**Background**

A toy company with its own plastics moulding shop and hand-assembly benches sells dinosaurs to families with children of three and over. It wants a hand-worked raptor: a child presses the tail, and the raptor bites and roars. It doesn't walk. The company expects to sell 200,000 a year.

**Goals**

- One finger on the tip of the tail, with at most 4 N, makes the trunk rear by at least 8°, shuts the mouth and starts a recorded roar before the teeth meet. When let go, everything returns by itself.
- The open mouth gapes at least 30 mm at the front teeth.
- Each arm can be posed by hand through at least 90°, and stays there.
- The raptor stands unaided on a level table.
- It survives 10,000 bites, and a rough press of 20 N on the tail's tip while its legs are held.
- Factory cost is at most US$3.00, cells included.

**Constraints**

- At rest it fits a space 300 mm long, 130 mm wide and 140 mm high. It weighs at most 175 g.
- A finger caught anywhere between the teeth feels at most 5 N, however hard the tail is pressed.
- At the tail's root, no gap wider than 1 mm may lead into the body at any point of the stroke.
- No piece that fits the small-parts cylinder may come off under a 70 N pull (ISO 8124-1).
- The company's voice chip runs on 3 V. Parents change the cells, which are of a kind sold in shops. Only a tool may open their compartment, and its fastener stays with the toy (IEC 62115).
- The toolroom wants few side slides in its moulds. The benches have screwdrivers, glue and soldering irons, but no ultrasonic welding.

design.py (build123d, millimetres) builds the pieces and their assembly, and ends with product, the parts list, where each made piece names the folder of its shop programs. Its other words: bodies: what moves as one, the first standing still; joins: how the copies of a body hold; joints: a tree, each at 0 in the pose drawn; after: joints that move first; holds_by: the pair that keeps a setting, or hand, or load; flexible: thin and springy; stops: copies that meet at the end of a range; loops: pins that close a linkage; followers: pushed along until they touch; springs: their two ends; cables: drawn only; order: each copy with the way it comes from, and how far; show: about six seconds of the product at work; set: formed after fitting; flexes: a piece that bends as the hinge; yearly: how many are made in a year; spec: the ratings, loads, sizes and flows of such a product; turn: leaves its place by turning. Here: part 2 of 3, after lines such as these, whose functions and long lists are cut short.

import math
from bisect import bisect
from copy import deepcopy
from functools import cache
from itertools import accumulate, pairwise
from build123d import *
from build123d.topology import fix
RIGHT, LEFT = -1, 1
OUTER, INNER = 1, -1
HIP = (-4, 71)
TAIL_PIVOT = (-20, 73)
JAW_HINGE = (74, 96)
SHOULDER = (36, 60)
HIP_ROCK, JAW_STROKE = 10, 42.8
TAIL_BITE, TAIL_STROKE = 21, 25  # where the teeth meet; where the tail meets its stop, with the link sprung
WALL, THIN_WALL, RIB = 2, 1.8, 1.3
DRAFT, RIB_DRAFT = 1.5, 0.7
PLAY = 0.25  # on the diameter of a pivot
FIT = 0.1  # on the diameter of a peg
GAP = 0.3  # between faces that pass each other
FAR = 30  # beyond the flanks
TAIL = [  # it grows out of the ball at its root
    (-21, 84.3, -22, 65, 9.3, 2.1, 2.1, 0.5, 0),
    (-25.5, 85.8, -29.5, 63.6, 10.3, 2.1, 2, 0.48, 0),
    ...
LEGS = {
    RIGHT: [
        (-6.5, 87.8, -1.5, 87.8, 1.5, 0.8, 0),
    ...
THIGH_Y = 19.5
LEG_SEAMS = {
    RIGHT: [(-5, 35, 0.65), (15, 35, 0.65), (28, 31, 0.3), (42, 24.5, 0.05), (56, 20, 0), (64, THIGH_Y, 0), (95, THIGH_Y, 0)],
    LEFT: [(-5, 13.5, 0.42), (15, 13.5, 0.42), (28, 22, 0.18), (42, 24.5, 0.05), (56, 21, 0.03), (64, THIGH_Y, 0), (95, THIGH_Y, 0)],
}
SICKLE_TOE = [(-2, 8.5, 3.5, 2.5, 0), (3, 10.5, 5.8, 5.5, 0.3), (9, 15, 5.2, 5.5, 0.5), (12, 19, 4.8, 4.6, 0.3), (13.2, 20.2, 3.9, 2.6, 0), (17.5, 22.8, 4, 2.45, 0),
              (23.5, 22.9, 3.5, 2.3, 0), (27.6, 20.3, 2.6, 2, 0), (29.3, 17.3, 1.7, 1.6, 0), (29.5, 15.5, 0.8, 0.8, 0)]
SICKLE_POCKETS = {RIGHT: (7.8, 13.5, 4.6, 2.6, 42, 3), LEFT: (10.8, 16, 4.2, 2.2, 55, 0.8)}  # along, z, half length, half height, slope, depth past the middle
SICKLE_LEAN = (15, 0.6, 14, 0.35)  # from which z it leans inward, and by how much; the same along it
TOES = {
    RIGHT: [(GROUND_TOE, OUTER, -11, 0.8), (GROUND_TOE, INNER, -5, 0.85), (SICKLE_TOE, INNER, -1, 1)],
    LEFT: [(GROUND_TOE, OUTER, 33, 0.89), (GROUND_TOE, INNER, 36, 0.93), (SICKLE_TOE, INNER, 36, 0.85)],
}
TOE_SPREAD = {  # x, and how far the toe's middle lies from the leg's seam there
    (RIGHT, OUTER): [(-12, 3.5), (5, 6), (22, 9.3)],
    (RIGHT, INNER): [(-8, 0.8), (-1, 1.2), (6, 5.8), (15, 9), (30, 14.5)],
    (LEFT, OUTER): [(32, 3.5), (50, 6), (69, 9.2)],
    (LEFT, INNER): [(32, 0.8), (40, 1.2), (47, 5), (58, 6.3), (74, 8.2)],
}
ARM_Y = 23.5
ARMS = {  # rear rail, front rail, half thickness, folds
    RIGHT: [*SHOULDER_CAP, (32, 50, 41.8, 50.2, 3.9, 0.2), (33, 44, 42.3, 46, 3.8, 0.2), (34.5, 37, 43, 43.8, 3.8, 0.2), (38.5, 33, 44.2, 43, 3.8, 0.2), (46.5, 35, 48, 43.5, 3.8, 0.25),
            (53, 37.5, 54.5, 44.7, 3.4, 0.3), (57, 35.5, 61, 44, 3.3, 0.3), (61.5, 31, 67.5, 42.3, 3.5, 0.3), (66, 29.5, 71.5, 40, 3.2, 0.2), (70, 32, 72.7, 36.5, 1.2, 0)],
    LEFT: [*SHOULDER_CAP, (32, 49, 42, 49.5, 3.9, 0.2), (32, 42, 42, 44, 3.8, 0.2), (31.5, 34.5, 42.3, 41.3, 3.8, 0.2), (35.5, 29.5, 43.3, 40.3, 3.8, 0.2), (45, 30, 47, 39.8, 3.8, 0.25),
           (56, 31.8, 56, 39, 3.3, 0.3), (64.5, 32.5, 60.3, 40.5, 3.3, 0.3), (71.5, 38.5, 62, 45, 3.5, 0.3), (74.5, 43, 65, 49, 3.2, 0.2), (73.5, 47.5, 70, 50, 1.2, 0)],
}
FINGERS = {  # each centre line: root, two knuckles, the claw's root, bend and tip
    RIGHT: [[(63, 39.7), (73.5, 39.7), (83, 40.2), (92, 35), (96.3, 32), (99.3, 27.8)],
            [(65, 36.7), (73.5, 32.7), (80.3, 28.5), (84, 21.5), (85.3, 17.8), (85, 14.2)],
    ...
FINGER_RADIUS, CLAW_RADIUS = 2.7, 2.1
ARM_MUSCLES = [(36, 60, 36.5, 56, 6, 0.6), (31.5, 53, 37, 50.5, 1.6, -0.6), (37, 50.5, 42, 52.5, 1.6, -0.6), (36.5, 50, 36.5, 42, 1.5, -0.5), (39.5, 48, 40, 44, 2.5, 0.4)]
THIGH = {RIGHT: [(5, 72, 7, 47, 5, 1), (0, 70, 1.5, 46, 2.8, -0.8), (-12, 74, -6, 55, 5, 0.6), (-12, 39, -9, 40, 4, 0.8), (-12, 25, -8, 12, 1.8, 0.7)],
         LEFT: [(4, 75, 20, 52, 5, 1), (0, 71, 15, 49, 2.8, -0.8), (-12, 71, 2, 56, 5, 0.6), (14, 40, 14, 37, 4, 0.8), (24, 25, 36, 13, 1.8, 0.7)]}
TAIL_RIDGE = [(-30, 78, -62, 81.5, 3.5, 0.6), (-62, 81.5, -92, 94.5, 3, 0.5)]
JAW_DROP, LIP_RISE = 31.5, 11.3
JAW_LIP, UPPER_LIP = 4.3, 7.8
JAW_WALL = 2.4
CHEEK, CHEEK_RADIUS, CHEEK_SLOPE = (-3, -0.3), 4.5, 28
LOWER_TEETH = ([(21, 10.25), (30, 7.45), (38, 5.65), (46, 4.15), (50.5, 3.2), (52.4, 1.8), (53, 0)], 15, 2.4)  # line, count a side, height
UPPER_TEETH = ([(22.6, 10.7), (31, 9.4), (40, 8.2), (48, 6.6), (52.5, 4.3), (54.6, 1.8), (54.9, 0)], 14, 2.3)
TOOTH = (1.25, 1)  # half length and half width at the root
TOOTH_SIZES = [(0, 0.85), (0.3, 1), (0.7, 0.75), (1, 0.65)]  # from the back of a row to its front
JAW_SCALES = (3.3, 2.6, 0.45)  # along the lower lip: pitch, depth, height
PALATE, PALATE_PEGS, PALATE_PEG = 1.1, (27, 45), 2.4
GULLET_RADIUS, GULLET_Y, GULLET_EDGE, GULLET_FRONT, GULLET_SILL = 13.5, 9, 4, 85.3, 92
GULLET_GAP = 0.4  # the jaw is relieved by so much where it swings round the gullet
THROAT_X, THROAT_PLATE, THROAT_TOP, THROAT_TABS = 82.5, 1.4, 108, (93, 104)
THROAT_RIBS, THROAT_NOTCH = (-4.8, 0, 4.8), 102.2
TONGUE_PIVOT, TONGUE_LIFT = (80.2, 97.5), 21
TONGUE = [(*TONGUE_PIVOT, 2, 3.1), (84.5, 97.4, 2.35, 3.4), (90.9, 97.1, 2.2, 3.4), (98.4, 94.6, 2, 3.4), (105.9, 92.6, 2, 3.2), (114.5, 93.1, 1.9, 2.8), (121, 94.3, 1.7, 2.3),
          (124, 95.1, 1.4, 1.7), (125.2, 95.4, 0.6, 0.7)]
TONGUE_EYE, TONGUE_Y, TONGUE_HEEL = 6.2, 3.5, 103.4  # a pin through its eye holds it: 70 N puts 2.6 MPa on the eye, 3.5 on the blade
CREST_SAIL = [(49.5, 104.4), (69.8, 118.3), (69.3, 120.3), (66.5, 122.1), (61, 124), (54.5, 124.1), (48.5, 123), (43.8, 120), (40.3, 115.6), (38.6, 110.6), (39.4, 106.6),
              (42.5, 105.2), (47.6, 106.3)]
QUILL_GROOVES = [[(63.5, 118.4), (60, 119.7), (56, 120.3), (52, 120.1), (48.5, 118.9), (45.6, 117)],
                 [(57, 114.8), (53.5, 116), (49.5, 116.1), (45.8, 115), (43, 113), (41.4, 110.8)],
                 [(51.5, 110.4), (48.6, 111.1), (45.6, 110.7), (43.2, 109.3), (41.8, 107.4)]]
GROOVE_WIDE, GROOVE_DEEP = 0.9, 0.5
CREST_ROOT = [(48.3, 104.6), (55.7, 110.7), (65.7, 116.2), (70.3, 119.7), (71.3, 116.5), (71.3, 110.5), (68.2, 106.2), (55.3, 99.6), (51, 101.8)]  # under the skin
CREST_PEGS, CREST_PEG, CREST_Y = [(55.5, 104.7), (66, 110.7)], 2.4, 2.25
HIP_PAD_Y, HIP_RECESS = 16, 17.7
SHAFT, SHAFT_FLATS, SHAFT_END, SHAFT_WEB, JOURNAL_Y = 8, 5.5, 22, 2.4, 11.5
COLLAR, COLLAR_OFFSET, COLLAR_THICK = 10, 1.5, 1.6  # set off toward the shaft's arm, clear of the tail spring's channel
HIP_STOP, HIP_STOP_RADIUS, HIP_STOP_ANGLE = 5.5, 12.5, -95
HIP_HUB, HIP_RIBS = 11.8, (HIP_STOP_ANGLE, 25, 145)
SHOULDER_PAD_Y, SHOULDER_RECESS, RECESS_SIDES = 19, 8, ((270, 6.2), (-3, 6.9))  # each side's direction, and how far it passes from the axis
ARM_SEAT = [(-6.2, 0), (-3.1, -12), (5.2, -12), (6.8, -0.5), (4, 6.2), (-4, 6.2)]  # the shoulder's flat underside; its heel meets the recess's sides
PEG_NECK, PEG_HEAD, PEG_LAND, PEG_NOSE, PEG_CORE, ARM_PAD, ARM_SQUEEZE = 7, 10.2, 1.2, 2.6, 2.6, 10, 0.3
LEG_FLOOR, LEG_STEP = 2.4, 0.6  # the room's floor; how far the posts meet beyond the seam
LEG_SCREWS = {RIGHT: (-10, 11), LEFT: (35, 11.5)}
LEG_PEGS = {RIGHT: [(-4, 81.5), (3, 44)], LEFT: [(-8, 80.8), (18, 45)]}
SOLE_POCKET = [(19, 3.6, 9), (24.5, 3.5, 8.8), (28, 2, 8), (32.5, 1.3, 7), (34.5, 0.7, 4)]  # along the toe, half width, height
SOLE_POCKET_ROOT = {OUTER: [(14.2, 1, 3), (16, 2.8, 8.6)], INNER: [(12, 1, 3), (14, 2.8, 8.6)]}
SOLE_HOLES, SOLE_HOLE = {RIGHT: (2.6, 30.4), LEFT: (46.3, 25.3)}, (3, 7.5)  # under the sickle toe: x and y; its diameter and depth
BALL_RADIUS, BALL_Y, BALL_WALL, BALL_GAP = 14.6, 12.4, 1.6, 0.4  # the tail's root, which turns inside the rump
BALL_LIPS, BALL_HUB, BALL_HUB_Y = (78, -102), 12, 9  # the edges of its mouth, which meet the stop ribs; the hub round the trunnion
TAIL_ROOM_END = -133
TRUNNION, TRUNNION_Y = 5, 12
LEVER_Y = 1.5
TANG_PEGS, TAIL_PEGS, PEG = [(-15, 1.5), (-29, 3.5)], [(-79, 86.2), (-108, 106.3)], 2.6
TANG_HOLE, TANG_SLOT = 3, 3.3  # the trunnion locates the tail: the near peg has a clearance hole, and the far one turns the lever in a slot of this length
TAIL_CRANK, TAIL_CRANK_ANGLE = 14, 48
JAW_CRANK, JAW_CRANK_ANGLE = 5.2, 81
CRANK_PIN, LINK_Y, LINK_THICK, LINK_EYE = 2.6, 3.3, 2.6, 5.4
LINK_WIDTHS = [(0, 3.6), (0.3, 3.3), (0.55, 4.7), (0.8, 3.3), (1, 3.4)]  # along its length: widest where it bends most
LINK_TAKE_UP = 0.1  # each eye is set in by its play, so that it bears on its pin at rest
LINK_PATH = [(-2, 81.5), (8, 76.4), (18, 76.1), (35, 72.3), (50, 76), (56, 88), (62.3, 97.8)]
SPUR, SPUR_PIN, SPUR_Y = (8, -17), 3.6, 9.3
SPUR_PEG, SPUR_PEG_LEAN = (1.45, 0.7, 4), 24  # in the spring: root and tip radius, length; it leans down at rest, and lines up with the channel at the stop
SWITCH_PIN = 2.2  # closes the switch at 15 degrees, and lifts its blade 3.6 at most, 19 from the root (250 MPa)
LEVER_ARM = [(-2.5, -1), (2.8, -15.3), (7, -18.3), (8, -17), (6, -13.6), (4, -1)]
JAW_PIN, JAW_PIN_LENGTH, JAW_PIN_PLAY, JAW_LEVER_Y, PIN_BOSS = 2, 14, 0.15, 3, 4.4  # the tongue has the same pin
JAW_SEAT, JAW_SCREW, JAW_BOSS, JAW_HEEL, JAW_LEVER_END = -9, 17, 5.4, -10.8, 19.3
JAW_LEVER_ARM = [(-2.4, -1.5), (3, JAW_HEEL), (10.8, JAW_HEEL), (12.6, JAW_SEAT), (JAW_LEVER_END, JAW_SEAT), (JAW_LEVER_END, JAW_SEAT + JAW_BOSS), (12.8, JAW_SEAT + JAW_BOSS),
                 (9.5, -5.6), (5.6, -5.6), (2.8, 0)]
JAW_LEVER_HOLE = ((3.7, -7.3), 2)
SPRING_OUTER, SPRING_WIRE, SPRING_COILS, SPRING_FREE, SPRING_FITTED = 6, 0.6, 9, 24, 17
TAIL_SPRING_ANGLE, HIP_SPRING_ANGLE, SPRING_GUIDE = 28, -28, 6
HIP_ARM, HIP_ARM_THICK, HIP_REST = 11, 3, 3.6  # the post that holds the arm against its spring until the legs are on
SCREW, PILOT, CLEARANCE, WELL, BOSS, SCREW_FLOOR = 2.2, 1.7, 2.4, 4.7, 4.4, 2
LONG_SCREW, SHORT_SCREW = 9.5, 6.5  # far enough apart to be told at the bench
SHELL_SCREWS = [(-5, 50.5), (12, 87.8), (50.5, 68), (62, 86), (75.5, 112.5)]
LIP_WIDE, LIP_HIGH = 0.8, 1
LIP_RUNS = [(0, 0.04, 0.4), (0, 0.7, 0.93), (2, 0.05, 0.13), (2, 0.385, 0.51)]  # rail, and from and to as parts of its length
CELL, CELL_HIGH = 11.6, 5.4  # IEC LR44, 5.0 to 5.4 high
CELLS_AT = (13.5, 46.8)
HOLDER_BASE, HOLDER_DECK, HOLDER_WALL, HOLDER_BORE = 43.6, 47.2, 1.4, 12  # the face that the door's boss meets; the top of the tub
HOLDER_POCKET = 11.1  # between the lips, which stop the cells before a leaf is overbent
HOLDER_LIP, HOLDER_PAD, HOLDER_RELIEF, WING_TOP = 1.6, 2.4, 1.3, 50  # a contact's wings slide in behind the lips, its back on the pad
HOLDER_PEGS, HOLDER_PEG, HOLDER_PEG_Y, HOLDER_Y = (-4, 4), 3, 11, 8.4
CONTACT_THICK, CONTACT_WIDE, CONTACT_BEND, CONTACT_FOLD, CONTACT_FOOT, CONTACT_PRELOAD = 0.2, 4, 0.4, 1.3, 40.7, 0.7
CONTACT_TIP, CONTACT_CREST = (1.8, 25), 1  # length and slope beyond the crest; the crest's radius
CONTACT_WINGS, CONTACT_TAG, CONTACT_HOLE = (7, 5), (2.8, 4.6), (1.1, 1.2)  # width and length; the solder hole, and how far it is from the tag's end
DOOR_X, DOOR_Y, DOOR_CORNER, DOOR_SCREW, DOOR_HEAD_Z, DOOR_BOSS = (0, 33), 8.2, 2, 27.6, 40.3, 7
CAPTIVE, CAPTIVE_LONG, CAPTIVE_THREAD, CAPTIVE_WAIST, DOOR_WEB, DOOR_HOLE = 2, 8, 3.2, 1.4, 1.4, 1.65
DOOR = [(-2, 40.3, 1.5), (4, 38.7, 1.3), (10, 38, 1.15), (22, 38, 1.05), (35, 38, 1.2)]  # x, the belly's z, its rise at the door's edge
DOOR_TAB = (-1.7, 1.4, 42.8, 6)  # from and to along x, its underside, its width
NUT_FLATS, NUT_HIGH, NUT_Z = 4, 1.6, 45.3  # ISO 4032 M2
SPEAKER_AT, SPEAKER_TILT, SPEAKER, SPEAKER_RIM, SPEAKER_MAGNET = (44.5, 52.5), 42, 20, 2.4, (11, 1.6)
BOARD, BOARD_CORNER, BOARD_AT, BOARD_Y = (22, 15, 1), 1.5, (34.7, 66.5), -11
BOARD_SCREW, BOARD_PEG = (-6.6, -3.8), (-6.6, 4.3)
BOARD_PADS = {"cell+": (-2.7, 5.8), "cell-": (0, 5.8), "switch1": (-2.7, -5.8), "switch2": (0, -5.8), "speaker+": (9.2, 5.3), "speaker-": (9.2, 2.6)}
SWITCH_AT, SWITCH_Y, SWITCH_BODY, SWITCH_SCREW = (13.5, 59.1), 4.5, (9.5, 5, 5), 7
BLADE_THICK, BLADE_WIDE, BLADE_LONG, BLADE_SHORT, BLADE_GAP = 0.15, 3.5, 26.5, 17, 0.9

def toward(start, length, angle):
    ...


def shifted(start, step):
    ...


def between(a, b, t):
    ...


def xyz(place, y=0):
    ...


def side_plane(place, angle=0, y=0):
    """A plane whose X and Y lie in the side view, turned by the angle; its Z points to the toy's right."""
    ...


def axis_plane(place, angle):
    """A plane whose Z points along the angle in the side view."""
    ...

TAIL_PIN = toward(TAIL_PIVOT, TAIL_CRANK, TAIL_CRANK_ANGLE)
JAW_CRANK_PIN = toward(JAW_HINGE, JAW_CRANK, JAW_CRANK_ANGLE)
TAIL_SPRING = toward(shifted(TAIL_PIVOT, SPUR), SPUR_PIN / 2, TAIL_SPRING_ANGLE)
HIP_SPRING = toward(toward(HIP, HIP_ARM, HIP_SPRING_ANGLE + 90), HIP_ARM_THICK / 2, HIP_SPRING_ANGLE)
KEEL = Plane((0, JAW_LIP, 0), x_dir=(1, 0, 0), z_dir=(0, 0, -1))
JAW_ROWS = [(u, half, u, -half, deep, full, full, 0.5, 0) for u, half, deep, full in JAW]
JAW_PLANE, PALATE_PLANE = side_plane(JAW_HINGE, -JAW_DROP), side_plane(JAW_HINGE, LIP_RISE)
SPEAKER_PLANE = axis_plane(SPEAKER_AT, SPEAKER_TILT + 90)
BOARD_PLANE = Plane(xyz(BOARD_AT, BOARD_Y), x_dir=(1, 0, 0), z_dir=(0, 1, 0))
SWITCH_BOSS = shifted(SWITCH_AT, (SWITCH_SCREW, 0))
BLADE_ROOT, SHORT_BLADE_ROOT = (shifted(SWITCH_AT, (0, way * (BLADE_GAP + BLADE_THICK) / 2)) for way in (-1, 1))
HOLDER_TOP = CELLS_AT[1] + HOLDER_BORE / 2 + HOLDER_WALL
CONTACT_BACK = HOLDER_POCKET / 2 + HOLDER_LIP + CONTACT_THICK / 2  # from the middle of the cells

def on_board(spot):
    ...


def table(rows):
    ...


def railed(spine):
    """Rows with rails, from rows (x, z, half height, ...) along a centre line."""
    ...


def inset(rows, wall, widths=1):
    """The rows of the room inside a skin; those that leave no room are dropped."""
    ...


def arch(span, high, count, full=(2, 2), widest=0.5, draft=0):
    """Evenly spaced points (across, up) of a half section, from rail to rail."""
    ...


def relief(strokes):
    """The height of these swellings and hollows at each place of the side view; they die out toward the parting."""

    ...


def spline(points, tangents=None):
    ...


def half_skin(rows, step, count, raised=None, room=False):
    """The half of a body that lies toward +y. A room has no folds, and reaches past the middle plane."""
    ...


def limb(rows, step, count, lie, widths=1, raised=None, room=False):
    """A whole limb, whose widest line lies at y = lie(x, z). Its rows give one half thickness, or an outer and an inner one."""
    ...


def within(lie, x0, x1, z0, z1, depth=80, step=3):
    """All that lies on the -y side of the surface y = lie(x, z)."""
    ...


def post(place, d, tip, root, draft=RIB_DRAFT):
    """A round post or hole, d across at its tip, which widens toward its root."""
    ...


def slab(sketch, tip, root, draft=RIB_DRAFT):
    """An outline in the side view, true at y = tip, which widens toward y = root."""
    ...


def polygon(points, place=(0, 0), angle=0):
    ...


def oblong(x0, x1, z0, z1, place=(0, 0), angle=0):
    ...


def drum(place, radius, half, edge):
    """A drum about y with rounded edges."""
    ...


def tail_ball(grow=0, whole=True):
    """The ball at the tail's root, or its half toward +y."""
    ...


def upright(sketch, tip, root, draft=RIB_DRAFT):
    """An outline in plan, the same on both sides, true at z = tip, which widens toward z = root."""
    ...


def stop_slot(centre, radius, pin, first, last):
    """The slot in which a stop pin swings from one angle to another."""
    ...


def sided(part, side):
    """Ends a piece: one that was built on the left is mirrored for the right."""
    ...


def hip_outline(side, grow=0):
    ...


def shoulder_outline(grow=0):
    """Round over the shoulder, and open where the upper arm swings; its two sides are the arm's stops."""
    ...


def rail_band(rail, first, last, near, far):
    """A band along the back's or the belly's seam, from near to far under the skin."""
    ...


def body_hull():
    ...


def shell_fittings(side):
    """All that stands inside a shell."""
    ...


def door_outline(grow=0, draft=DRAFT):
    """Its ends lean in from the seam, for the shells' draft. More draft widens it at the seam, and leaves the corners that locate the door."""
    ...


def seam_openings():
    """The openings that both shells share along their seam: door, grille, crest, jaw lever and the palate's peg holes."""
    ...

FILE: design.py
def shell(side):
    pad = (HIP_PAD_Y - WALL - 0.5, FAR), (SHOULDER_PAD_Y - WALL - 0.5, FAR)
    with BuildPart() as part:
        add(body_hull())
        add(shell_fittings(side))
        add([slab(hip_outline(side), HIP_PAD_Y, FAR, DRAFT), slab(shoulder_outline(), SHOULDER_PAD_Y, FAR + 1, DRAFT), *seam_openings(),
             post(HIP, SHAFT + PLAY, HIP_PAD_Y + 0.5, 5),
             slab(stop_slot(HIP, HIP_STOP_RADIUS, HIP_STOP, HIP_STOP_ANGLE - HIP_ROCK, HIP_STOP_ANGLE), *pad[0], 0),
             post(SHOULDER, PEG_NECK + PLAY, *pad[1], 0), post(SHOULDER, PEG_NECK, SHOULDER_PAD_Y - 0.6, SHOULDER_PAD_Y + 0.1, 40),
             *(post(place, JAW_PIN + FIT, JAW_PIN_LENGTH / 2 + 0.3, 1) for place in (JAW_HINGE, TONGUE_PIVOT)),
             slab(oblong(THROAT_X - 0.05, THROAT_X + THROAT_PLATE + 0.05, THROAT_TABS[0] - 0.05, THROAT_TABS[1] + 0.05), 1, GULLET_Y - 1, 0)], mode=Mode.SUBTRACT)
        if side == RIGHT:
            add([slab(rail_band(*run, 1, 1 + LIP_WIDE), -LIP_HIGH, 0.5, 0) for run in LIP_RUNS])
        else:
            add([*(slab(rail_band(rail, first - 0.012, last + 0.012, 0.9, WALL + 0.4), -1, LIP_HIGH + 0.15, 0) for rail, first, last in LIP_RUNS),
                 post(toward(TAIL_PIVOT, TAIL_CRANK, TAIL_CRANK_ANGLE + TAIL_STROKE), LINK_EYE + 0.9, LINK_Y + LINK_THICK + 0.5, -1),  # room for the link's eye
                 *(screw_well(place, 0, FAR) for place in SHELL_SCREWS)], mode=Mode.SUBTRACT)
    return sided(part.part, side)


def screw_well(place, tip, root):
    """The hole and the well for a screw's head, in a post that ends at y = tip."""
    way = math.copysign(1, root - tip)
    return post(place, WELL, tip + way * SCREW_FLOOR, root) + post(place, CLEARANCE, tip - way, tip + way * (SCREW_FLOOR + 1), 0)


def make_right_shell():
    return shell(RIGHT)


def make_left_shell():
    return shell(LEFT)


# ---- Tail and linkage


def ball_mouth():
    """Where the ball is open for the lever: the sector between its lips, outside the hub."""
    upper, lower = BALL_LIPS
    with BuildSketch() as mouth:
        with Locations(TAIL_PIVOT):
            with Locations(Rotation(0, 0, (upper + lower) / 2)):
                Rectangle(FAR, 2 * FAR, align=(Align.MIN, Align.CENTER))
            Circle(BALL_HUB / 2, mode=Mode.SUBTRACT)
    return mouth.sketch


@cache
def tail_hull():
    with BuildPart() as room:
        add([half_skin(inset(TAIL, THIN_WALL), 3, 12, room=True), tail_ball(-BALL_WALL)])
        add([post(TAIL_PIVOT, BALL_HUB + 0.6, BALL_HUB_Y - BALL_WALL, FAR), slab(oblong(-150, TAIL_ROOM_END, 100, 130), -5, FAR, DRAFT)], mode=Mode.SUBTRACT)
    with BuildPart() as skin:
        add([half_skin(TAIL, 0.85, 22, relief(TAIL_RIDGE)), tail_ball(whole=False)])
        add([slab(ball_mouth(), -0.1, BALL_Y + 1), post(TAIL_PIVOT, TRUNNION + 2 * THIN_WALL + 0.9, BALL_HUB_Y, FAR), post(TAIL_PIVOT, TRUNNION + FIT, 5, FAR, 0)], mode=Mode.SUBTRACT)
    return skin.part, room.part


def tail_half(side):
    skin, room = tail_hull()
    pegs = [*((shifted(TAIL_PIVOT, spot), LEVER_Y + 0.05) for spot in TANG_PEGS), *((place, 0) for place in TAIL_PEGS)]
    with BuildPart() as posts:
        add([post(place, PEG + 2 * (RIB if side == LEFT else 0.7), tip, FAR) for place, tip in pegs])
        if side == LEFT:
            add([post(place, PEG - 0.1, tip + 9, tip - 1) for place, tip in pegs], mode=Mode.SUBTRACT)
    with BuildPart() as part:
        add(skin)
        add(room - posts.part, mode=Mode.SUBTRACT)
        if side == RIGHT:
            add([post(place, PEG - 0.1, -tip - 2.6, tip + 0.5) for place, tip in pegs])
    return sided(part.part, side)


def make_right_tail_half():
    return tail_half(RIGHT)


def make_left_tail_half():
    return tail_half(LEFT)


def crank_pin(place, plate):
    """A pin for the link's eye, on a shoulder."""
    return [post(place, LINK_EYE - 1, LINK_Y - 0.1, plate - 0.5), post(place, CRANK_PIN - 0.05, LINK_Y + LINK_THICK + 0.4, plate)]


def make_tail_lever():
    """About its pivot: the tang for the tail, the crank for the link, and the spur for spring and switch."""
    pin, (near, far) = toward((0, 0), TAIL_CRANK, TAIL_CRANK_ANGLE), TANG_PEGS
    with BuildPart() as lever:
        with BuildSketch(Plane.XZ):
            Circle(4.2)
            for a, b, wide in (((0, 0), pin, 5.4), ((0, 0), near, 7.6), (near, far, 7)):
                SlotCenterPoint(between(a, b, 0.5), b, wide)
            Polygon(*LEVER_ARM, align=None)
            with Locations(near):
                Circle(TANG_HOLE / 2, mode=Mode.SUBTRACT)
            with Locations(far):
                SlotOverall(TANG_SLOT, PEG + FIT, rotation=math.degrees(math.atan2(far[1], far[0])), mode=Mode.SUBTRACT)
        extrude(amount=LEVER_Y, both=True)
        for side in (RIGHT, LEFT):
            add([post((0, 0), TRUNNION + 1.6, side * (BALL_HUB_Y - BALL_WALL - 0.1), 0), post((0, 0), TRUNNION - 0.1, side * TRUNNION_Y, side * 6)])
        seat = SPRING_OUTER / 2 + 0.4
        add([post(SPUR, SPUR_PIN, -seat, seat, 0), post(SPUR, SWITCH_PIN, SPUR_Y, seat - 0.5), *crank_pin(pin, LEVER_Y)])
        with Locations(axis_plane(SPUR, TAIL_SPRING_ANGLE - SPUR_PEG_LEAN).location):
            Cone(*SPUR_PEG, align=(Align.CENTER, Align.CENTER, Align.MIN))
        add([post((0, 0), 2.2, side * 1, side * (TRUNNION_Y + 1)) for side in (RIGHT, LEFT)], mode=Mode.SUBTRACT)
    return lever.part


def make_jaw_link():
    """Its bow is the spring that presses the teeth together and spares a finger between them. It lies low under the back's screw
    and the nape, so that it has room to straighten when the jaw is blocked and the tail goes on to its stop."""
    chord = math.dist(TAIL_PIN, JAW_CRANK_PIN)
    with BuildPart() as link:
        with BuildSketch(Plane.XZ):
            path = Edge.make_spline([TAIL_PIN, *LINK_PATH, JAW_CRANK_PIN])
            edges = [[path @ (k / 24) + (path % (k / 24)).cross(Vector(0, 0, way * table(LINK_WIDTHS)(k / 24)[0] / 2)) for k in range(25)] for way in (1, -1)]
            with BuildLine():
                Spline(*edges[0])
                Spline(*edges[1])
                Line(edges[0][0], edges[1][0])
                Line(edges[0][-1], edges[1][-1])
            make_face()
            with Locations(TAIL_PIN, JAW_CRANK_PIN):
                Circle(LINK_EYE / 2)
            with Locations(between(TAIL_PIN, JAW_CRANK_PIN, LINK_TAKE_UP / chord), between(JAW_CRANK_PIN, TAIL_PIN, LINK_TAKE_UP / chord)):
                Circle((CRANK_PIN + PLAY) / 2, mode=Mode.SUBTRACT)
        extrude(amount=-LINK_THICK)
    return link.part


def make_jaw_lever():
    """About the hinge, with the jaw level. Its heel rests on the gullet when the mouth is open."""
    pin = toward((0, 0), JAW_CRANK, JAW_CRANK_ANGLE + JAW_DROP)
    with BuildPart() as lever:
        with BuildSketch(Plane.XZ):
            Circle(JAW_PIN / 2 + 1.9)
            SlotCenterPoint(between((0, 0), pin, 0.5), pin, LINK_EYE - 0.6)
            Polygon(*JAW_LEVER_ARM, align=None)
            Circle((JAW_PIN + JAW_PIN_PLAY) / 2, mode=Mode.SUBTRACT)
            with Locations(JAW_LEVER_HOLE[0]):
                Circle(JAW_LEVER_HOLE[1] / 2, mode=Mode.SUBTRACT)
        extrude(amount=JAW_LEVER_Y, both=True)
        add(crank_pin(pin, JAW_LEVER_Y))
        with Locations((JAW_SCREW, 0, JAW_SEAT)):
            Cone(PILOT / 2 + 0.02, PILOT / 2 - 0.03, JAW_BOSS, align=(Align.CENTER, Align.CENTER, Align.MIN), mode=Mode.SUBTRACT)
    return lever.part


def make_hip_shaft():
    """Along y, with its arm up and the spring's peg along x. Its collars lie between the shells' bosses."""
    collar = JOURNAL_Y - 0.2 - COLLAR_THICK
    with BuildPart() as shaft:
        Cylinder(SHAFT / 2, 2 * SHAFT_END, rotation=(90, 0, 0))
        with GridLocations(SHAFT + SHAFT_FLATS, SHAFT_END + HIP_PAD_Y + 1, 2, 2):
            Box(SHAFT, SHAFT_END - HIP_PAD_Y + 0.8, SHAFT + 1, mode=Mode.SUBTRACT)
        ends = shaft.edges().group_by(Axis.Y)
        chamfer(ends[0] + ends[-1], 0.5)
        with BuildSketch(Plane.XZ):
            with GridLocations(SHAFT + SHAFT_WEB, SHAFT + SHAFT_WEB, 2, 2):
                Rectangle(SHAFT, SHAFT)
        extrude(amount=collar, both=True, mode=Mode.SUBTRACT)
        add([post((0, COLLAR_OFFSET), COLLAR, side * collar, side * (collar + COLLAR_THICK), 0) for side in (RIGHT, LEFT)])
        with BuildSketch(Plane.YZ):
            SlotCenterPoint((0, HIP_ARM / 2 + 1), (0, HIP_ARM), SPRING_OUTER + 0.3)
        extrude(amount=HIP_ARM_THICK / 2, both=True)
        with Locations(Plane.YZ.offset(HIP_ARM_THICK / 2).location * Pos(0, HIP_ARM)):
            Cone(1.9, 1.4, 3, align=(Align.CENTER, Align.CENTER, Align.MIN))
        add([post((0, 0), PILOT - 0.1, side * (JOURNAL_Y + 1), side * (SHAFT_END + 1)) for side in (RIGHT, LEFT)], mode=Mode.SUBTRACT)
    return shaft.part


def make_spring():
    with BuildPart() as spring:
        with BuildSketch():
            Circle(SPRING_OUTER / 2)
            Circle(SPRING_OUTER / 2 - SPRING_WIRE, mode=Mode.SUBTRACT)
        extrude(amount=SPRING_FITTED)
    return spring.part


# ---- Mouth and crest


def teeth(row, gum, way):
    """A horseshoe of teeth that stand on y = gum and point toward way."""
    line, count, high = row
    path = Edge.make_spline([*((u, 0, -w) for u, w in line[:-1]), *((u, 0, w) for u, w in line[::-1])])
    sizes = [table(TOOTH_SIZES)(k / (count - 1))[0] for k in range(count)]
    sizes += sizes[::-1]
    runs, solids = [0, *accumulate((a + b) / 2 for a, b in pairwise(sizes))], []
    for run, size in zip(runs, sizes):
        plane = Plane(path @ (run / runs[-1]) + Vector(0, gum, 0), x_dir=path % (run / runs[-1]), z_dir=(0, way, 0))
        long, wide, tall = TOOTH[0] * size, TOOTH[1] * (1 + 2 * size) / 3, high * (1 + 2 * size) / 3
        solids.append(Solid.make_loft([plane.offset(h) * Wire.make_ellipse(long * f, wide * f) for h, f in ((-0.4, 1), (0.45 * tall, 0.8), (tall, 0.3))]))
    return solids


def lip_scales(along, across, depth):
    """The height of the row of scales under the lower teeth."""
    pitch, deep, high = JAW_SCALES
    return high * math.sin(math.pi * along / pitch) ** 2 * max(1 - (depth / deep) ** 2, 0) * min(max((along - 3) / 6, 0), 1, abs(across) / 3)


def jaw_profile():
    """The jaw from the side: a round cheek, and a slope from there to the keel."""
    heel = toward(CHEEK, CHEEK_RADIUS, 270 - CHEEK_SLOPE)
    with BuildPart() as cheeks:
        with BuildSketch():
            with Locations(CHEEK):
                Circle(CHEEK_RADIUS)
            Polygon(shifted(CHEEK, (0, CHEEK_RADIUS + 2)), CHEEK, heel, toward(heel, 30, -CHEEK_SLOPE), (60, -20), (60, JAW_LIP + 2), align=None)
        extrude(amount=FAR, both=True)
    return cheeks.part


def make_jaw():
    """About the hinge: x along the lip, y up from it, z across."""
    with BuildPart() as seat:
        with BuildSketch(Plane.XZ.offset(-JAW_SEAT)):
            with Locations((JAW_SCREW, 0)):
                RectangleRounded(8.4, 2 * (JAW_LEVER_Y + RIB + FIT), 1)
        extrude(amount=8)
        with BuildSketch(Plane.XZ.offset(-JAW_SEAT - 1.6)):
            with Locations(*((JAW_SCREW, side * (JAW_LEVER_Y + RIB / 2)) for side in (RIGHT, LEFT))):
                Rectangle(5, RIB - 0.2)
        extrude(amount=2)
    with BuildPart() as jaw:
        add(KEEL * half_skin(JAW_ROWS, 0.7, 36, lip_scales))
        add(jaw_profile(), mode=Mode.INTERSECT)
        add(KEEL * half_skin(inset(JAW_ROWS, JAW_WALL), 2, 16, room=True) - seat.part, mode=Mode.SUBTRACT)
        add(drum((0, 0), GULLET_RADIUS + GULLET_GAP, GULLET_Y + GULLET_GAP, GULLET_EDGE + GULLET_GAP).rotate(Axis.X, 90), mode=Mode.SUBTRACT)
        add(teeth(LOWER_TEETH, JAW_LIP, 1))
        add(screw_well((JAW_SCREW, 0), JAW_SEAT, -FAR), mode=Mode.SUBTRACT)
    return jaw.part


def make_upper_teeth():
    """The palate with its teeth, about the hinge: x along the lip, y up, z across."""
    line = UPPER_TEETH[0]
    path = Edge.make_spline([*((u, -w) for u, w in line[:-1]), *line[::-1]])
    rim = [path @ (k / 30) + (path % (k / 30)).cross(Vector(0, 0, TOOTH[1] + 0.2)) for k in range(31)]
    with BuildPart() as palate:
        with BuildSketch(Plane.XZ.offset(-UPPER_LIP)):
            with BuildLine():
                Spline(rim[0] - 2 * (path % 0), *rim, rim[-1] + 2 * (path % 1))
                Line(rim[0] - 2 * (path % 0), rim[-1] + 2 * (path % 1))
            make_face()
        extrude(amount=PALATE)
        add(teeth(UPPER_TEETH, UPPER_LIP - PALATE, -1))
        add([post((u, 0), PALATE_PEG - 0.05, UPPER_LIP + WALL + 0.5, UPPER_LIP - 0.5) for u in PALATE_PEGS])
    return palate.part


def make_throat():
    """The ribbed wall at the back of the mouth; the tongue swings in its notch."""
    half = GULLET_Y - THIN_WALL - FIT
    with BuildPart() as throat:
        with BuildSketch(Plane.YZ.offset(THROAT_X)):
            with Locations((0, (GULLET_SILL + 0.3 + THROAT_TOP) / 2)):
                Rectangle(2 * half, THROAT_TOP - GULLET_SILL - 0.3)
            with Locations((0, sum(THROAT_TABS) / 2)):
                Rectangle(2 * (GULLET_Y - 1 - FIT), THROAT_TABS[1] - THROAT_TABS[0])
            with Locations((0, THROAT_NOTCH)):
                RectangleRounded(2 * (TONGUE_Y + GAP), 15, 1, align=(Align.CENTER, Align.MAX), mode=Mode.SUBTRACT)
        extrude(amount=THROAT_PLATE)
        with BuildSketch(Plane.YZ.offset(THROAT_X + THROAT_PLATE)):
            for y in THROAT_RIBS:
                low = GULLET_SILL + 1 if y else THROAT_NOTCH + 0.5
                with Locations((y, low)):
                    Rectangle(1.1, THROAT_TOP - 2.2 - low, align=(Align.CENTER, Align.MIN))
        extrude(amount=RIB, taper=2)
    return throat.part


def make_tongue():
    """It swings on a pin, so the jaw lifts it without bending it; at rest its heel leans on the throat."""
    x, z = TONGUE_PIVOT
    with BuildPart() as tongue:
        with BuildSketch(Plane.XZ):
            with Locations(TONGUE_PIVOT):
                Circle(TONGUE_EYE / 2)
            Polygon((x - 1.5, z), (THROAT_X - 0.02, z), (THROAT_X - 0.02, TONGUE_HEEL), (x + 0.3, TONGUE_HEEL), align=None)
        extrude(amount=TONGUE_Y, both=True)
        add(limb(railed([(*row, 0) for row in TONGUE]), 1.2, 8, lambda x, z: 0))
        add(post(TONGUE_PIVOT, JAW_PIN + GAP, -FAR, FAR, 0), mode=Mode.SUBTRACT)
    return tongue.part


def make_crest():
    """A sail in one piece with its root; grooves on both sides set off its quills."""
    with BuildPart() as crest:
        with BuildSketch(Plane.XZ):
            Polygon(*CREST_ROOT, align=None)
            Polygon(*CREST_SAIL, align=None)
            with Locations(*CREST_PEGS):
                Circle(CREST_PEG / 2, mode=Mode.SUBTRACT)
        extrude(amount=CREST_Y, both=True)
        for line in QUILL_GROOVES:
            rails = railed([(x, z, GROOVE_WIDE / 2) for x, z in line])
            groove = polygon([row[2:] for row in rails] + [row[:2] for row in rails[::-1]])
            add([slab(groove, side * (CREST_Y - GROOVE_DEEP), side * (CREST_Y + 1)) for side in (RIGHT, LEFT)], mode=Mode.SUBTRACT)
    return crest.part


# ---- Legs and arms


@cache
def leg_seam(side):
    row_at = table(LEG_SEAMS[side])
    return lambda x, z: row_at(z)[0] + row_at(z)[1] * x


def ramp(v):
    """Nothing up to 0, and then a slope that begins softly."""
    return max(v, 0) ** 2 / (max(v, 0) + 4)


def toe_lie(side, toe):
    rows, half, root, short = toe
    spread_at, (high, up, far, out) = table(TOE_SPREAD[side, half]), SICKLE_LEAN
    lean = lambda x, z: up * ramp(z - high) + out * ramp((x - root) / short - far) if rows is SICKLE_TOE else 0
    return lambda x, z: leg_seam(side)(x, 0) + half * (spread_at(x)[0] + lean(x, z))


def toe_rows(toe):
    rows, _, root, short = toe
    return railed([(root + x * short, z, high, wide / max(short, 0.85), folds) for x, z, high, wide, folds in rows])


def sole_pockets(side, toe):
    """Core a toe out from below."""
    _, half, root, short = toe
    wires = []
    for along, wide, high in SOLE_POCKET_ROOT[half] + SOLE_POCKET:
        x = root + along * short
        y = toe_lie(side, toe)(x, 0)
        wires.append(Wire([spline([Vector(x, y - wide + across, up - 2) for across, up in arch(2 * wide, high + 2, 8, (3, 3), 0.5, 2)]), Edge.make_line((x, y + wide, -2), (x, y - wide, -2))]))
    hole = Solid.make_cone(SOLE_HOLE[0] / 2 + 0.2, SOLE_HOLE[0] / 2, SOLE_HOLE[1] + 2, Plane((*SOLE_HOLES[side], -2)))
    return [Solid.make_loft(wires, ruled=True), *([hole] if half == INNER else [])]


def sickle_pocket(side, toe):
    """Cores the sickle toe out from its inner side."""
    _, _, root, short = toe
    along, z, long, high, slope, deep = SICKLE_POCKETS[side]
    lie, x = toe_lie(side, toe), root + along * short
    floor = Plane((x, lie(x, z) + deep, z), z_dir=(lie(x - 0.5, z) - lie(x + 0.5, z), 1, lie(x, z - 0.5) - lie(x, z + 0.5)))
    with BuildSketch() as outline:
        with Locations((x, z)):
            SlotOverall(2 * long * short, 2 * high, rotation=slope)
    return split(slab(outline.sketch, lie(x, z) + deep + 5, lie(x, z) - 15, 1), floor, Keep.BOTTOM, mode=Mode.PRIVATE)


@cache
def leg_hull(side):
    seam, rows = leg_seam(side), LEGS[side]
    skin = limb(rows, 0.9, 22, seam, 2, relief(THIGH[side]))
    room = limb([row for row in inset(rows, THIN_WALL, 2) if min(row[1], row[3]) > 0], 2.5, 10, seam, 2, room=True)
    return skin, room, within(seam, -32, 82, -4, 92)


def leg_half(side, half):
    skin, room, inner = leg_hull(side)
    seam, toes = leg_seam(side), [toe for toe in TOES[side] if toe[1] == half]
    joint = lambda place: seam(*place) + LEG_STEP
    screw, pegs, stop = LEG_SCREWS[side], LEG_PEGS[side], toward(HIP, HIP_STOP_RADIUS, HIP_STOP_ANGLE)
    hub_top, reached = SHAFT_END + SCREW_FLOOR, (side, half) == (LEFT, OUTER)  # the left hip's screw is reached through the thigh
    floor = slab(oblong(-40, 90, -5, LEG_FLOOR), seam(screw[0], 0) - half * 25, seam(screw[0], 0) + half * 25)
    with BuildPart() as posts:
        add(post(screw, BOSS if half == OUTER else WELL + 2 * RIB, joint(screw), joint(screw) + half * 20))
        add([post(place, PEG + (2 * RIB if half == OUTER else 1.4), joint(place), joint(place) + half * 20) for place in pegs])
        if reached:
            add(post(HIP, WELL + 2 * RIB, hub_top + GAP, FAR + 5))
        add(core_of_leg(side), mode=Mode.INTERSECT)
    with BuildPart() as part:
        add(skin)
        add(inner, mode=Mode.SUBTRACT if half == OUTER else Mode.INTERSECT)
        for toe in toes:
            add(limb(toe_rows(toe), 0.75, 8, toe_lie(side, toe)) - clear_of_seam(side, half))
        add(room - floor, mode=Mode.SUBTRACT)
        add(posts.part)
        add([slab(oblong(-40, 90, -5, 0), 0, 80, 0), *sole_pockets(side, toes[0])], mode=Mode.SUBTRACT)
        if reached:
            add(post(HIP, WELL, hub_top, FAR + 5), mode=Mode.SUBTRACT)
        if half == OUTER:
            add([post(screw, PILOT - 0.1, joint(screw) + 5.5, joint(screw) - 1), *(post(place, PEG - 0.05, joint(place) + 4.5, joint(place) - 1) for place in pegs)], mode=Mode.SUBTRACT)
        else:
            add([*(post(place, PEG - 0.1, joint(place) + 2.5, joint(place) - 0.5) for place in pegs),
                 post(HIP, HIP_HUB, hub_top, THIGH_Y - 1.8), post(HIP, HIP_HUB - 0.6, HIP_PAD_Y + 0.25, THIGH_Y - 1),
                 post(stop, HIP_STOP - 0.05, HIP_PAD_Y - WALL, THIGH_Y), post(stop, HIP_STOP + RIB, THIGH_Y + 2.5, leg_seam(side)(*stop) - 1.6),
                 *(slab(oblong(HIP_HUB / 2 - 1, HIP_STOP_RADIUS - 1.5, -RIB / 2, RIB / 2, HIP, angle), THIGH_Y + 2.2, THIGH_Y - 1.4) for angle in HIP_RIBS)])
            with BuildSketch(mode=Mode.PRIVATE) as socket:
                with Locations(Location((*HIP, 0), HIP_SPRING_ANGLE)):
                    Circle((SHAFT + FIT) / 2)
                    Rectangle(SHAFT_FLATS + FIT, 2 * SHAFT, mode=Mode.INTERSECT)
            add([slab(socket.sketch, SHAFT_END, HIP_PAD_Y), post(HIP, CLEARANCE, SHAFT_END - 1, FAR, 0), screw_well(screw, joint(screw), joint(screw) - 25),
                 post(stop, HIP_STOP - 3.3, HIP_PAD_Y, THIGH_Y + 3), sickle_pocket(side, toes[1])], mode=Mode.SUBTRACT)
    return sided(part.part, side)


def clear_of_seam(side, half):
    """The other half's side of the foot, and 0.1 more."""
    _, y, slope = LEG_SEAMS[side][0]
    return Plane((20, y + 20 * slope + half * 0.1, 12), x_dir=(1, slope, 0), z_dir=(half * slope, -half, 0)) * Solid.make_box(160, 60, 40, Plane((-80, -30, 0)))


@cache
def core_of_leg(side):
    """The leg to half its wall, which trims the posts."""
    return limb([row for row in inset(LEGS[side], THIN_WALL / 2, 2) if min(row[1], row[3]) > 1], 2.5, 10, leg_seam(side), 2, room=True)


def make_right_outer_leg():
    return leg_half(RIGHT, OUTER)


def make_right_inner_leg():
    return leg_half(RIGHT, INNER)

def make_left_outer_leg():
    return leg_half(LEFT, OUTER)


def make_left_inner_leg():
    return leg_half(LEFT, INNER)


def arm_lie(side):
    """The left forearm points a little outward; the right hand hangs with its palm turned down."""
    if side == LEFT:
        return lambda x, z: ARM_Y + 0.18 * ramp(x - 44)
    return lambda x, z: ARM_Y + 0.6 * ramp(41 - z) - 0.1 * ramp(x - 55)


def finger_rows(line):
    root, first, second, nail, bend, tip = line
    f, c = FINGER_RADIUS, CLAW_RADIUS
    spine = [(*root, 0.6 * f, 0), (*between(root, first, 0.55), 1.08 * f, 0.3), (*first, f, 0.3), (*second, f, 0.3), (*between(second, nail, 0.55), 0.9 * f, 0.3),
             (*between(second, nail, 0.87), f, 0.1), (*nail, c, 0), (*bend, 0.88 * c, 0), (*between(bend, tip, 0.85), 0.55 * c, 0), (*tip, 0.28 * c, 0)]
    return railed([(x, z, r, r, folds) for x, z, r, folds in spine])


def mushroom():
    """An arm's pad, neck and head. The neck is shorter than the flank is thick, and that squeeze holds a pose."""
    face, ledge = SHOULDER_PAD_Y - ARM_SQUEEZE, SHOULDER_PAD_Y - WALL
    tip = ledge - PEG_LAND - PEG_NOSE
    with BuildPart() as peg:
        with BuildSketch(Plane.XY.offset(SHOULDER[1])):
            with Locations((SHOULDER[0], 0)):
                Polygon((0, tip), (PEG_NECK / 2 - 0.2, tip), (PEG_HEAD / 2, ledge - PEG_LAND), (PEG_HEAD / 2, ledge), (PEG_NECK / 2, ledge), (PEG_NECK / 2, face),
                        (ARM_PAD / 2, face), (ARM_PAD / 2 + 1.2, ARM_Y - 0.5), (0, ARM_Y - 0.5), align=None)
        revolve(axis=Axis(xyz(SHOULDER), (0, 1, 0)))
    return peg.part


def arm(side):
    with BuildSketch() as seat:
        with Locations(SHOULDER):
            Polygon(*ARM_SEAT, align=None)
        fillet(seat.vertices().filter_by(lambda v: v.Y > SHOULDER[1] - 5), 4)
        fillet(seat.vertices().group_by(Axis.Y)[0], 0.8)
    with BuildPart() as part:
        add(limb(ARMS[side], 0.8, 14, arm_lie(side), raised=relief(ARM_MUSCLES)))
        for line in FINGERS[side]:
            add(limb(finger_rows(line), 0.7, 6, arm_lie(side)))
        add(slab(oblong(25, 47, 50, 70), 0, SHOULDER_PAD_Y + 0.4, 0), mode=Mode.SUBTRACT)
        add([slab(seat.sketch, SHOULDER_PAD_Y + 0.4, ARM_Y - 0.3, 3), mushroom()])
        add(post(SHOULDER, PEG_CORE, ARM_Y + 1, SHOULDER_PAD_Y - WALL - PEG_LAND - PEG_NOSE - 1), mode=Mode.SUBTRACT)
    return sided(part.part, side)


def make_right_arm():
    return arm(RIGHT)


def make_left_arm():
    return arm(LEFT)


# ---- Sound module


def trough(wall):
    """The room for the cells, open toward the belly, or its outside."""
    x, z = CELLS_AT
    long, radius, top = HOLDER_POCKET / 2 + wall, HOLDER_BORE / 2 + wall, z + HOLDER_BORE / 2 + wall
    with BuildPart() as part:
        with BuildSketch(Plane.YZ.offset(x)):
            with BuildLine():
                ThreePointArc((-radius, z), (0, top), (radius, z))
                Polyline((radius, z), (radius + 0.15, 35), (-radius - 0.15, 35), (-radius, z))
            make_face()
        extrude(amount=FAR, both=True)
        add(upright(oblong(x - long + 0.05, x + long - 0.05, -FAR, FAR), top + 1, 34, 0.5 if not wall else 0), mode=Mode.INTERSECT)
    return part.part


def contact_seat(turn):
    """The steel that forms one contact's seat: the leaf's recess, the wings' slot behind the lips, and the tag's window with its chamfer."""
    lip, pad = CONTACT_BACK - CONTACT_THICK / 2, CONTACT_BACK + CONTACT_THICK / 2 + 0.02
    leaf, wing, roof = CONTACT_WIDE / 2 + 0.2, CONTACT_WINGS[0] / 2 + 0.05, HOLDER_TOP - HOLDER_WALL
    half = [(lip - 0.02, wing), (lip + HOLDER_RELIEF, wing), (lip + HOLDER_RELIEF, HOLDER_PAD / 2), (pad - 0.01, HOLDER_PAD / 2)]
    with BuildPart() as seat:
        add(upright(oblong(HOLDER_POCKET / 2 - 1, pad, -leaf, leaf), roof - 0.4, 35, 0.5))
        add(upright(polygon([*half, *((u, -v) for u, v in half[::-1])]), WING_TOP, 35, 0.5))
        add(upright(oblong(pad - RIB, pad - 0.02, -CONTACT_TAG[0] / 2 - 0.15, CONTACT_TAG[0] / 2 + 0.15), HOLDER_TOP + 1, roof - 1, 0))
        add(slab(polygon([(-0.1, -0.4), (0.6, 0.3), (-0.1, 0.3)], (pad - 0.02, HOLDER_TOP - 0.2)), -CONTACT_TAG[0] / 2 - 0.15, CONTACT_TAG[0] / 2 + 0.15, 0))
    return Pos(CELLS_AT[0], 0, 0) * Rot(0, 0, turn) * seat.part


def make_cell_holder():
    """A tub, open toward the belly, whose rim fills the door's opening. It has the trough for the cells, a seat for a contact at each end, and a pocket for the door's nut."""
    x, z = CELLS_AT
    end, wide = CONTACT_BACK + HOLDER_RELIEF + RIB - 0.1, CONTACT_WINGS[0] / 2 + RIB
    with BuildPart() as hollow:
        add(upright(door_outline(-RIB - 0.1), HOLDER_DECK - HOLDER_WALL, 35))
        add(upright(oblong(DOOR_X[0] - 1, DOOR_X[0] + 2, -DOOR_TAB[3] / 2 - GAP, DOOR_TAB[3] / 2 + GAP), HOLDER_DECK - HOLDER_WALL - 0.3, 35))
        add([upright(oblong(x - HOLDER_POCKET / 2 - RIB, x + HOLDER_POCKET / 2 + RIB, -FAR, FAR), 34, 50, 0.5), upright(oblong(x - end + 0.15, x + end - 0.15, -wide + 0.1, wide - 0.1), 34, 50, 0.5),
             upright(oblong(x, DOOR_X[1] + 1, -DOOR_BOSS / 2, DOOR_BOSS / 2), HOLDER_BASE, 50)], mode=Mode.SUBTRACT)
    with BuildPart() as holder:
        add(upright(door_outline(-0.1), 35, HOLDER_DECK, 0.5))
        add([trough(HOLDER_WALL), upright(oblong(x - end, x + end, -wide, wide), HOLDER_TOP - 0.2, HOLDER_DECK - 1)])
        add([post((x + step, z), HOLDER_PEG, -HOLDER_PEG_Y, HOLDER_PEG_Y, 0) for step in HOLDER_PEGS])
        add([hollow.part, trough(0), contact_seat(0), contact_seat(180)], mode=Mode.SUBTRACT)
        add(door_under(THIN_WALL + 0.1, 12), mode=Mode.INTERSECT)
        with BuildSketch(Plane.XY.offset(NUT_Z)):
            with Locations((DOOR_SCREW, 0)):
                RegularPolygon((NUT_FLATS + FIT) / 2, 6, major_radius=False)
        extrude(amount=NUT_HIGH + 1, mode=Mode.SUBTRACT)
        with Locations((DOOR_SCREW, 0, HOLDER_BASE)):
            Cylinder(CAPTIVE / 2 + 0.15, 10, mode=Mode.SUBTRACT)
    return holder.part


def contact_line(bent=True):
    """The strip's middle line from tag to tip, with x from the middle of the cells: over the roof, down the pad, round the fold and up to the crest."""
    roof, back = HOLDER_TOP - 0.2 + CONTACT_THICK / 2, CONTACT_BACK
    crest = (CELL_HIGH + CONTACT_THICK / 2 - 0.04, CELLS_AT[1] + 0.15)
    tag = [(back + CONTACT_TAG[1], roof), (back, roof)] if bent else [(back, roof + CONTACT_TAG[1] - (2 - math.pi / 2) * (CONTACT_BEND + CONTACT_THICK / 2))]
    return [*tag, (back, CONTACT_FOOT), (back - CONTACT_FOLD, CONTACT_FOOT), crest, toward(crest, CONTACT_TIP[0], 90 - CONTACT_TIP[1])]


def make_contact(bent=True):
    """A hairpin leaf. It is pushed into its seat from the door's side until its wings stop, and its tag is then bent over the roof."""
    line, top = contact_line(bent), WING_TOP - 0.05
    with BuildPart() as contact:
        with BuildSketch(Plane.XZ):
            with BuildLine():
                FilletPolyline(*line, radius=[*[CONTACT_BEND + CONTACT_THICK / 2] * (len(line) - 3), CONTACT_CREST + CONTACT_THICK / 2])
            trace(line_width=CONTACT_THICK)
        extrude(amount=CONTACT_WINGS[0] / 2, both=True)
        with BuildSketch(Plane.YZ):
            for wide, low, high in ((CONTACT_WIDE, 35, top), (CONTACT_TAG[0], top, 65)):
                with Locations((0, low)):
                    Rectangle(wide, high - low, align=(Align.CENTER, Align.MIN))
        extrude(amount=FAR, mode=Mode.INTERSECT)
        with Locations((CONTACT_BACK, 0, top)):
            Box(CONTACT_THICK, *CONTACT_WINGS, align=(Align.CENTER, Align.CENTER, Align.MAX))
        way = 0 if bent else 90
        with Locations(axis_plane(toward(line[0], -CONTACT_HOLE[1], way), way + 90).location):
            Cylinder(CONTACT_HOLE[0] / 2, 1, mode=Mode.SUBTRACT)
    return contact.part


def door_under(lift, reach=DOOR_Y):
    """All that lies above the belly's skin, lifted by so much."""
    wires = []
    for x, z, rise in DOOR:
        edge = z + lift + rise * ((reach + 1) / DOOR_Y) ** 2
        corners = [(x, reach + 1, edge), (x, reach + 1, 60), (x, -reach - 1, 60), (x, -reach - 1, edge)]
        wires.append(Wire([Edge.make_three_point_arc(corners[-1], (x, 0, z + lift), corners[0]), *(Edge.make_line(a, b) for a, b in pairwise(corners))]))
    return Solid.make_loft(wires, ruled=True)


def make_door():
    rear, front, under, wide = DOOR_TAB
    with BuildPart() as door:
        extrude(Plane.XY.offset(35) * door_outline(), 10)
        add(door_under(THIN_WALL), mode=Mode.SUBTRACT)
        with Locations((DOOR_SCREW, 0, HOLDER_BASE)):
            Cone(DOOR_BOSS / 2, DOOR_BOSS / 2 - 0.1, 6, align=(Align.CENTER, Align.CENTER, Align.MAX))
        with Locations((CELLS_AT[0], 0, CELLS_AT[1] - CELL / 2 - 0.15)):
            Box(2 * CELL_HIGH - 2, RIB, 2, align=(Align.CENTER, Align.CENTER, Align.MAX))
        with BuildSketch(Plane.XZ):
            Polygon((DOOR_X[0], DOOR_HEAD_Z), (front, DOOR_HEAD_Z), (front, under + RIB), (rear, under + RIB), (rear, under), (DOOR_X[0], under), align=None)
        extrude(amount=wide / 2, both=True)
        add(door_under(0), mode=Mode.INTERSECT)
        with Locations((DOOR_SCREW, 0, DOOR_HEAD_Z)):
            Cone(2.3, 2.2, 4, align=(Align.CENTER, Align.CENTER, Align.MAX), mode=Mode.SUBTRACT)
            Cylinder(DOOR_HOLE / 2, 10, mode=Mode.SUBTRACT)
        with Locations((DOOR_SCREW, 0, DOOR_HEAD_Z + DOOR_WEB)):
            Cone(CAPTIVE / 2 + 0.2, CAPTIVE / 2 + 0.3, 4, align=(Align.CENTER, Align.CENTER, Align.MIN), mode=Mode.SUBTRACT)
    return door.part


def make_sound_board():
    with BuildPart() as board:
        with BuildSketch():
            RectangleRounded(*BOARD[:2], BOARD_CORNER)
            with Locations(BOARD_SCREW, BOARD_PEG):
                Circle(CLEARANCE / 2, mode=Mode.SUBTRACT)
            with Locations(*BOARD_PADS.values()):
                Circle(0.35, mode=Mode.SUBTRACT)
        extrude(amount=BOARD[2])
    return board.part


def make_speaker():
    with BuildPart() as speaker:
        Cylinder(SPEAKER / 2, SPEAKER_RIM, align=(Align.CENTER, Align.CENTER, Align.MIN))
        Cylinder(SPEAKER_MAGNET[0] / 2, SPEAKER_RIM + SPEAKER_MAGNET[1], align=(Align.CENTER, Align.CENTER, Align.MIN))
        Cone(SPEAKER / 2 - 1.5, 3, 1, align=(Align.CENTER, Align.CENTER, Align.MIN), mode=Mode.SUBTRACT)
        with Locations((-7, -1.5, SPEAKER_RIM), (-7, 1.5, SPEAKER_RIM)):
            Box(1.6, 1.6, 0.8)
    return speaker.part


def make_switch():
    """The block of the leaf switch, from its blades' root: x forward along the block, y up, z across."""
    long, wide, high = SWITCH_BODY
    with BuildPart() as block:
        Box(long, high, wide, align=(Align.MIN, Align.CENTER, Align.MAX))
        with Locations((long, -0.9, -wide / 2), (long, 0.9, -wide / 2)):
            Box(3, BLADE_THICK, 2, align=(Align.MIN, Align.CENTER, Align.CENTER))
        with Locations((SWITCH_SCREW, 0)):
            Cylinder(CLEARANCE / 2, 2 * wide, mode=Mode.SUBTRACT)
    return block.part


def make_blade(long):
    with BuildPart() as blade:
        Box(long, BLADE_THICK, BLADE_WIDE, align=(Align.MAX, Align.CENTER, Align.CENTER))
    return blade.part


def make_cell():
    with BuildPart() as cell:
        Cylinder(CELL / 2, CELL_HIGH - 0.4, align=(Align.CENTER, Align.CENTER, Align.MIN))
        Cylinder(4.5, CELL_HIGH, align=(Align.CENTER, Align.CENTER, Align.MIN))
    return cell.part


def make_screw(d, long, head, high, point):
    """A pan head screw with a cross recess."""
    with BuildPart() as screw:
        with BuildSketch(Plane.XZ):
            Polygon((0, -long), (0.2 if point > 1 else 0.75, -long), (d / 2, point - long), (d / 2, 0), (head / 2, 0), (head / 2, high / 2), (head / 3, high), (0, high), align=None)
        revolve(axis=Axis.Z)
        with BuildSketch(Plane.XY.offset(high)):
            Rectangle(2, 0.5)
            Rectangle(0.5, 2)
        extrude(amount=-1, mode=Mode.SUBTRACT)
    return screw.part


def make_door_screw():
    """A captive screw: an ISO 7045 head, and a waist between it and the thread."""
    waist = CAPTIVE_LONG - CAPTIVE_THREAD
    with BuildPart() as screw:
        add(make_screw(CAPTIVE, CAPTIVE_LONG, 4, 1.6, 0.25))
        with BuildSketch():
            Circle(CAPTIVE)
            Circle(CAPTIVE_WAIST / 2, mode=Mode.SUBTRACT)
        extrude(amount=-waist, mode=Mode.SUBTRACT)
    return screw.part


def make_nut():
    with BuildPart() as nut:
        with BuildSketch():
            RegularPolygon(NUT_FLATS / 2, 6, major_radius=False)
            Circle(1, mode=Mode.SUBTRACT)
        extrude(amount=NUT_HIGH)
    return nut.part


def make_jaw_pin():
    with BuildPart() as pin:
        Cylinder(JAW_PIN / 2, JAW_PIN_LENGTH, align=(Align.CENTER, Align.CENTER, Align.MIN))
        chamfer(pin.edges().filter_by(GeomType.CIRCLE), 0.2)
    return pin.part


def facing(place, y, way):
    """A place whose z points along y."""
    return Plane(xyz(place, y), x_dir=(1, 0, 0), z_dir=(0, way, 0)).location


def leg_joint(side):
    return side * (leg_seam(side)(*LEG_SCREWS[side]) + LEG_STEP - SCREW_FLOOR)


if __name__ == "__main__":
    long_screw, short_screw = (make_screw(SCREW, long, 4.2, 1.8, 1.8) for long in (LONG_SCREW, SHORT_SCREW))
    spring, contact, cell, pin = make_spring(), make_contact(), make_cell(), make_jaw_pin()
    blade_y = SWITCH_Y + SWITCH_BODY[1] / 2
    assembly = Compound(children=[
        make_right_shell(),  # Right shell-1
        make_left_shell(),  # Left shell-1
        make_right_tail_half(),  # Right tail half-1
        make_left_tail_half(),  # Left tail half-1
        Pos(*xyz(TAIL_PIVOT)) * make_tail_lever(),  # Tail lever-1
        Pos(0, LINK_Y, 0) * make_jaw_link(),  # Jaw link-1
        Pos(*xyz(JAW_HINGE)) * Rot(0, JAW_DROP, 0) * make_jaw_lever(),  # Jaw lever-1
        JAW_PLANE.location * make_jaw(),  # Jaw-1
        PALATE_PLANE.location * make_upper_teeth(),  # Upper teeth-1
        make_throat(),  # Throat-1
        make_tongue(),  # Tongue-1
        make_crest(),  # Crest-1
        Pos(*xyz(HIP)) * Rot(0, -HIP_SPRING_ANGLE, 0) * make_hip_shaft(),  # Hip shaft-1
        make_right_outer_leg(),  # Right outer leg-1
        make_right_inner_leg(),  # Right inner leg-1
        make_left_outer_leg(),  # Left outer leg-1
        make_left_inner_leg(),  # Left inner leg-1
        make_right_arm(),  # Right arm-1
        make_left_arm(),  # Left arm-1
        axis_plane(TAIL_SPRING, TAIL_SPRING_ANGLE).location * spring,  # Spring-1
        axis_plane(HIP_SPRING, HIP_SPRING_ANGLE).location * spring,  # Spring-2
        facing(JAW_HINGE, -JAW_PIN_LENGTH / 2, 1) * pin,  # Jaw pin-1
        facing(TONGUE_PIVOT, -JAW_PIN_LENGTH / 2, 1) * pin,  # Tongue pin-1
        make_cell_holder(),  # Cell holder-1
        *[Pos(CELLS_AT[0], 0, 0) * Rot(0, 0, turn) * contact for turn in (180, 0)],  # Contact
        *[axis_plane(CELLS_AT, 0).offset(k * CELL_HIGH).location * cell for k in (-1, 0)],  # Cell
        make_door(),  # Door-1
        Pos(DOOR_SCREW, 0, NUT_Z) * make_nut(),  # Nut-1
        Pos(DOOR_SCREW, 0, DOOR_HEAD_Z) * Rot(180, 0, 0) * make_door_screw(),  # Door screw-1
        BOARD_PLANE.location * make_sound_board(),  # Sound board-1
        SPEAKER_PLANE.location * make_speaker(),  # Speaker-1
        side_plane(SWITCH_AT, y=SWITCH_Y).location * make_switch(),  # Switch-1
        side_plane(BLADE_ROOT, y=blade_y).location * make_blade(BLADE_LONG),  # Switch blade-1
        side_plane(SHORT_BLADE_ROOT, y=blade_y).location * make_blade(BLADE_SHORT),  # Switch contact-1
        *[facing(place, SCREW_FLOOR, 1) * long_screw for place in SHELL_SCREWS],  # Long screw
        *[facing(HIP, side * (SHAFT_END + SCREW_FLOOR), side) * long_screw for side in (RIGHT, LEFT)],  # Long screw
        *[facing(LEG_SCREWS[side], leg_joint(side), -side) * short_screw for side in (RIGHT, LEFT)],  # Short screw
        JAW_PLANE.location * facing((JAW_SCREW, 0), JAW_SEAT - SCREW_FLOOR, -1) * short_screw,  # Short screw-3
        facing(on_board(BOARD_SCREW), BOARD_Y + BOARD[2], 1) * short_screw,  # Short screw-4
        facing(SWITCH_BOSS, SWITCH_Y + SWITCH_BODY[1], 1) * long_screw,  # Switch screw-1
    ])

Y, UP = [0, -1, 0], [0, 0, 1]  # about Y the nose goes up, the tail down and the jaw shut
GREEN = "#5c8a2e plastic"
BITE = [{"move": {"hips": hips, "tail": tail}, "seconds": seconds} for hips, tail, seconds in
        ((HIP_ROCK, 0, 0.3), (HIP_ROCK, TAIL_BITE, 0.4), (HIP_ROCK, TAIL_BITE, 0.8), (HIP_ROCK, 0, 0.4), (0, 0, 0.3))]
JAW_WAY, JAW_UP, PALATE_UP = (list(v) for v in (JAW_PLANE.x_dir, JAW_PLANE.y_dir, PALATE_PLANE.y_dir))


def moulded(folder, material, finish):
    return {"folder": folder, "material": material, "finish": finish}


def wire(colour, tag, route, pad):
    """A 30 AWG lead from a solder tag to a hole in the board, all in the trunk."""
    points = [tag, *route, *(xyz(on_board(BOARD_PADS[pad]), BOARD_Y + BOARD[2] + lift) for lift in (2.5, 0))]
    ways = [list((Vector(b) - Vector(a)).normalized()) for a, b in zip([points[0], *points], [*points[1:], points[-1]])]
    return {"d": 0.6, "finish": f"{colour} plastic", "through": [["trunk", list(point), way] for point, way in zip(points, ways)]}


def contact_tag(way):
    x, z = contact_line()[0]
    return [CELLS_AT[0] + way * (x - CONTACT_HOLE[1]), 0, z + CONTACT_THICK / 2]


def speaker_tag(way):
    return list(SPEAKER_PLANE.from_local_coords((-7, 1.5 * way, SPEAKER_RIM + 0.4)))
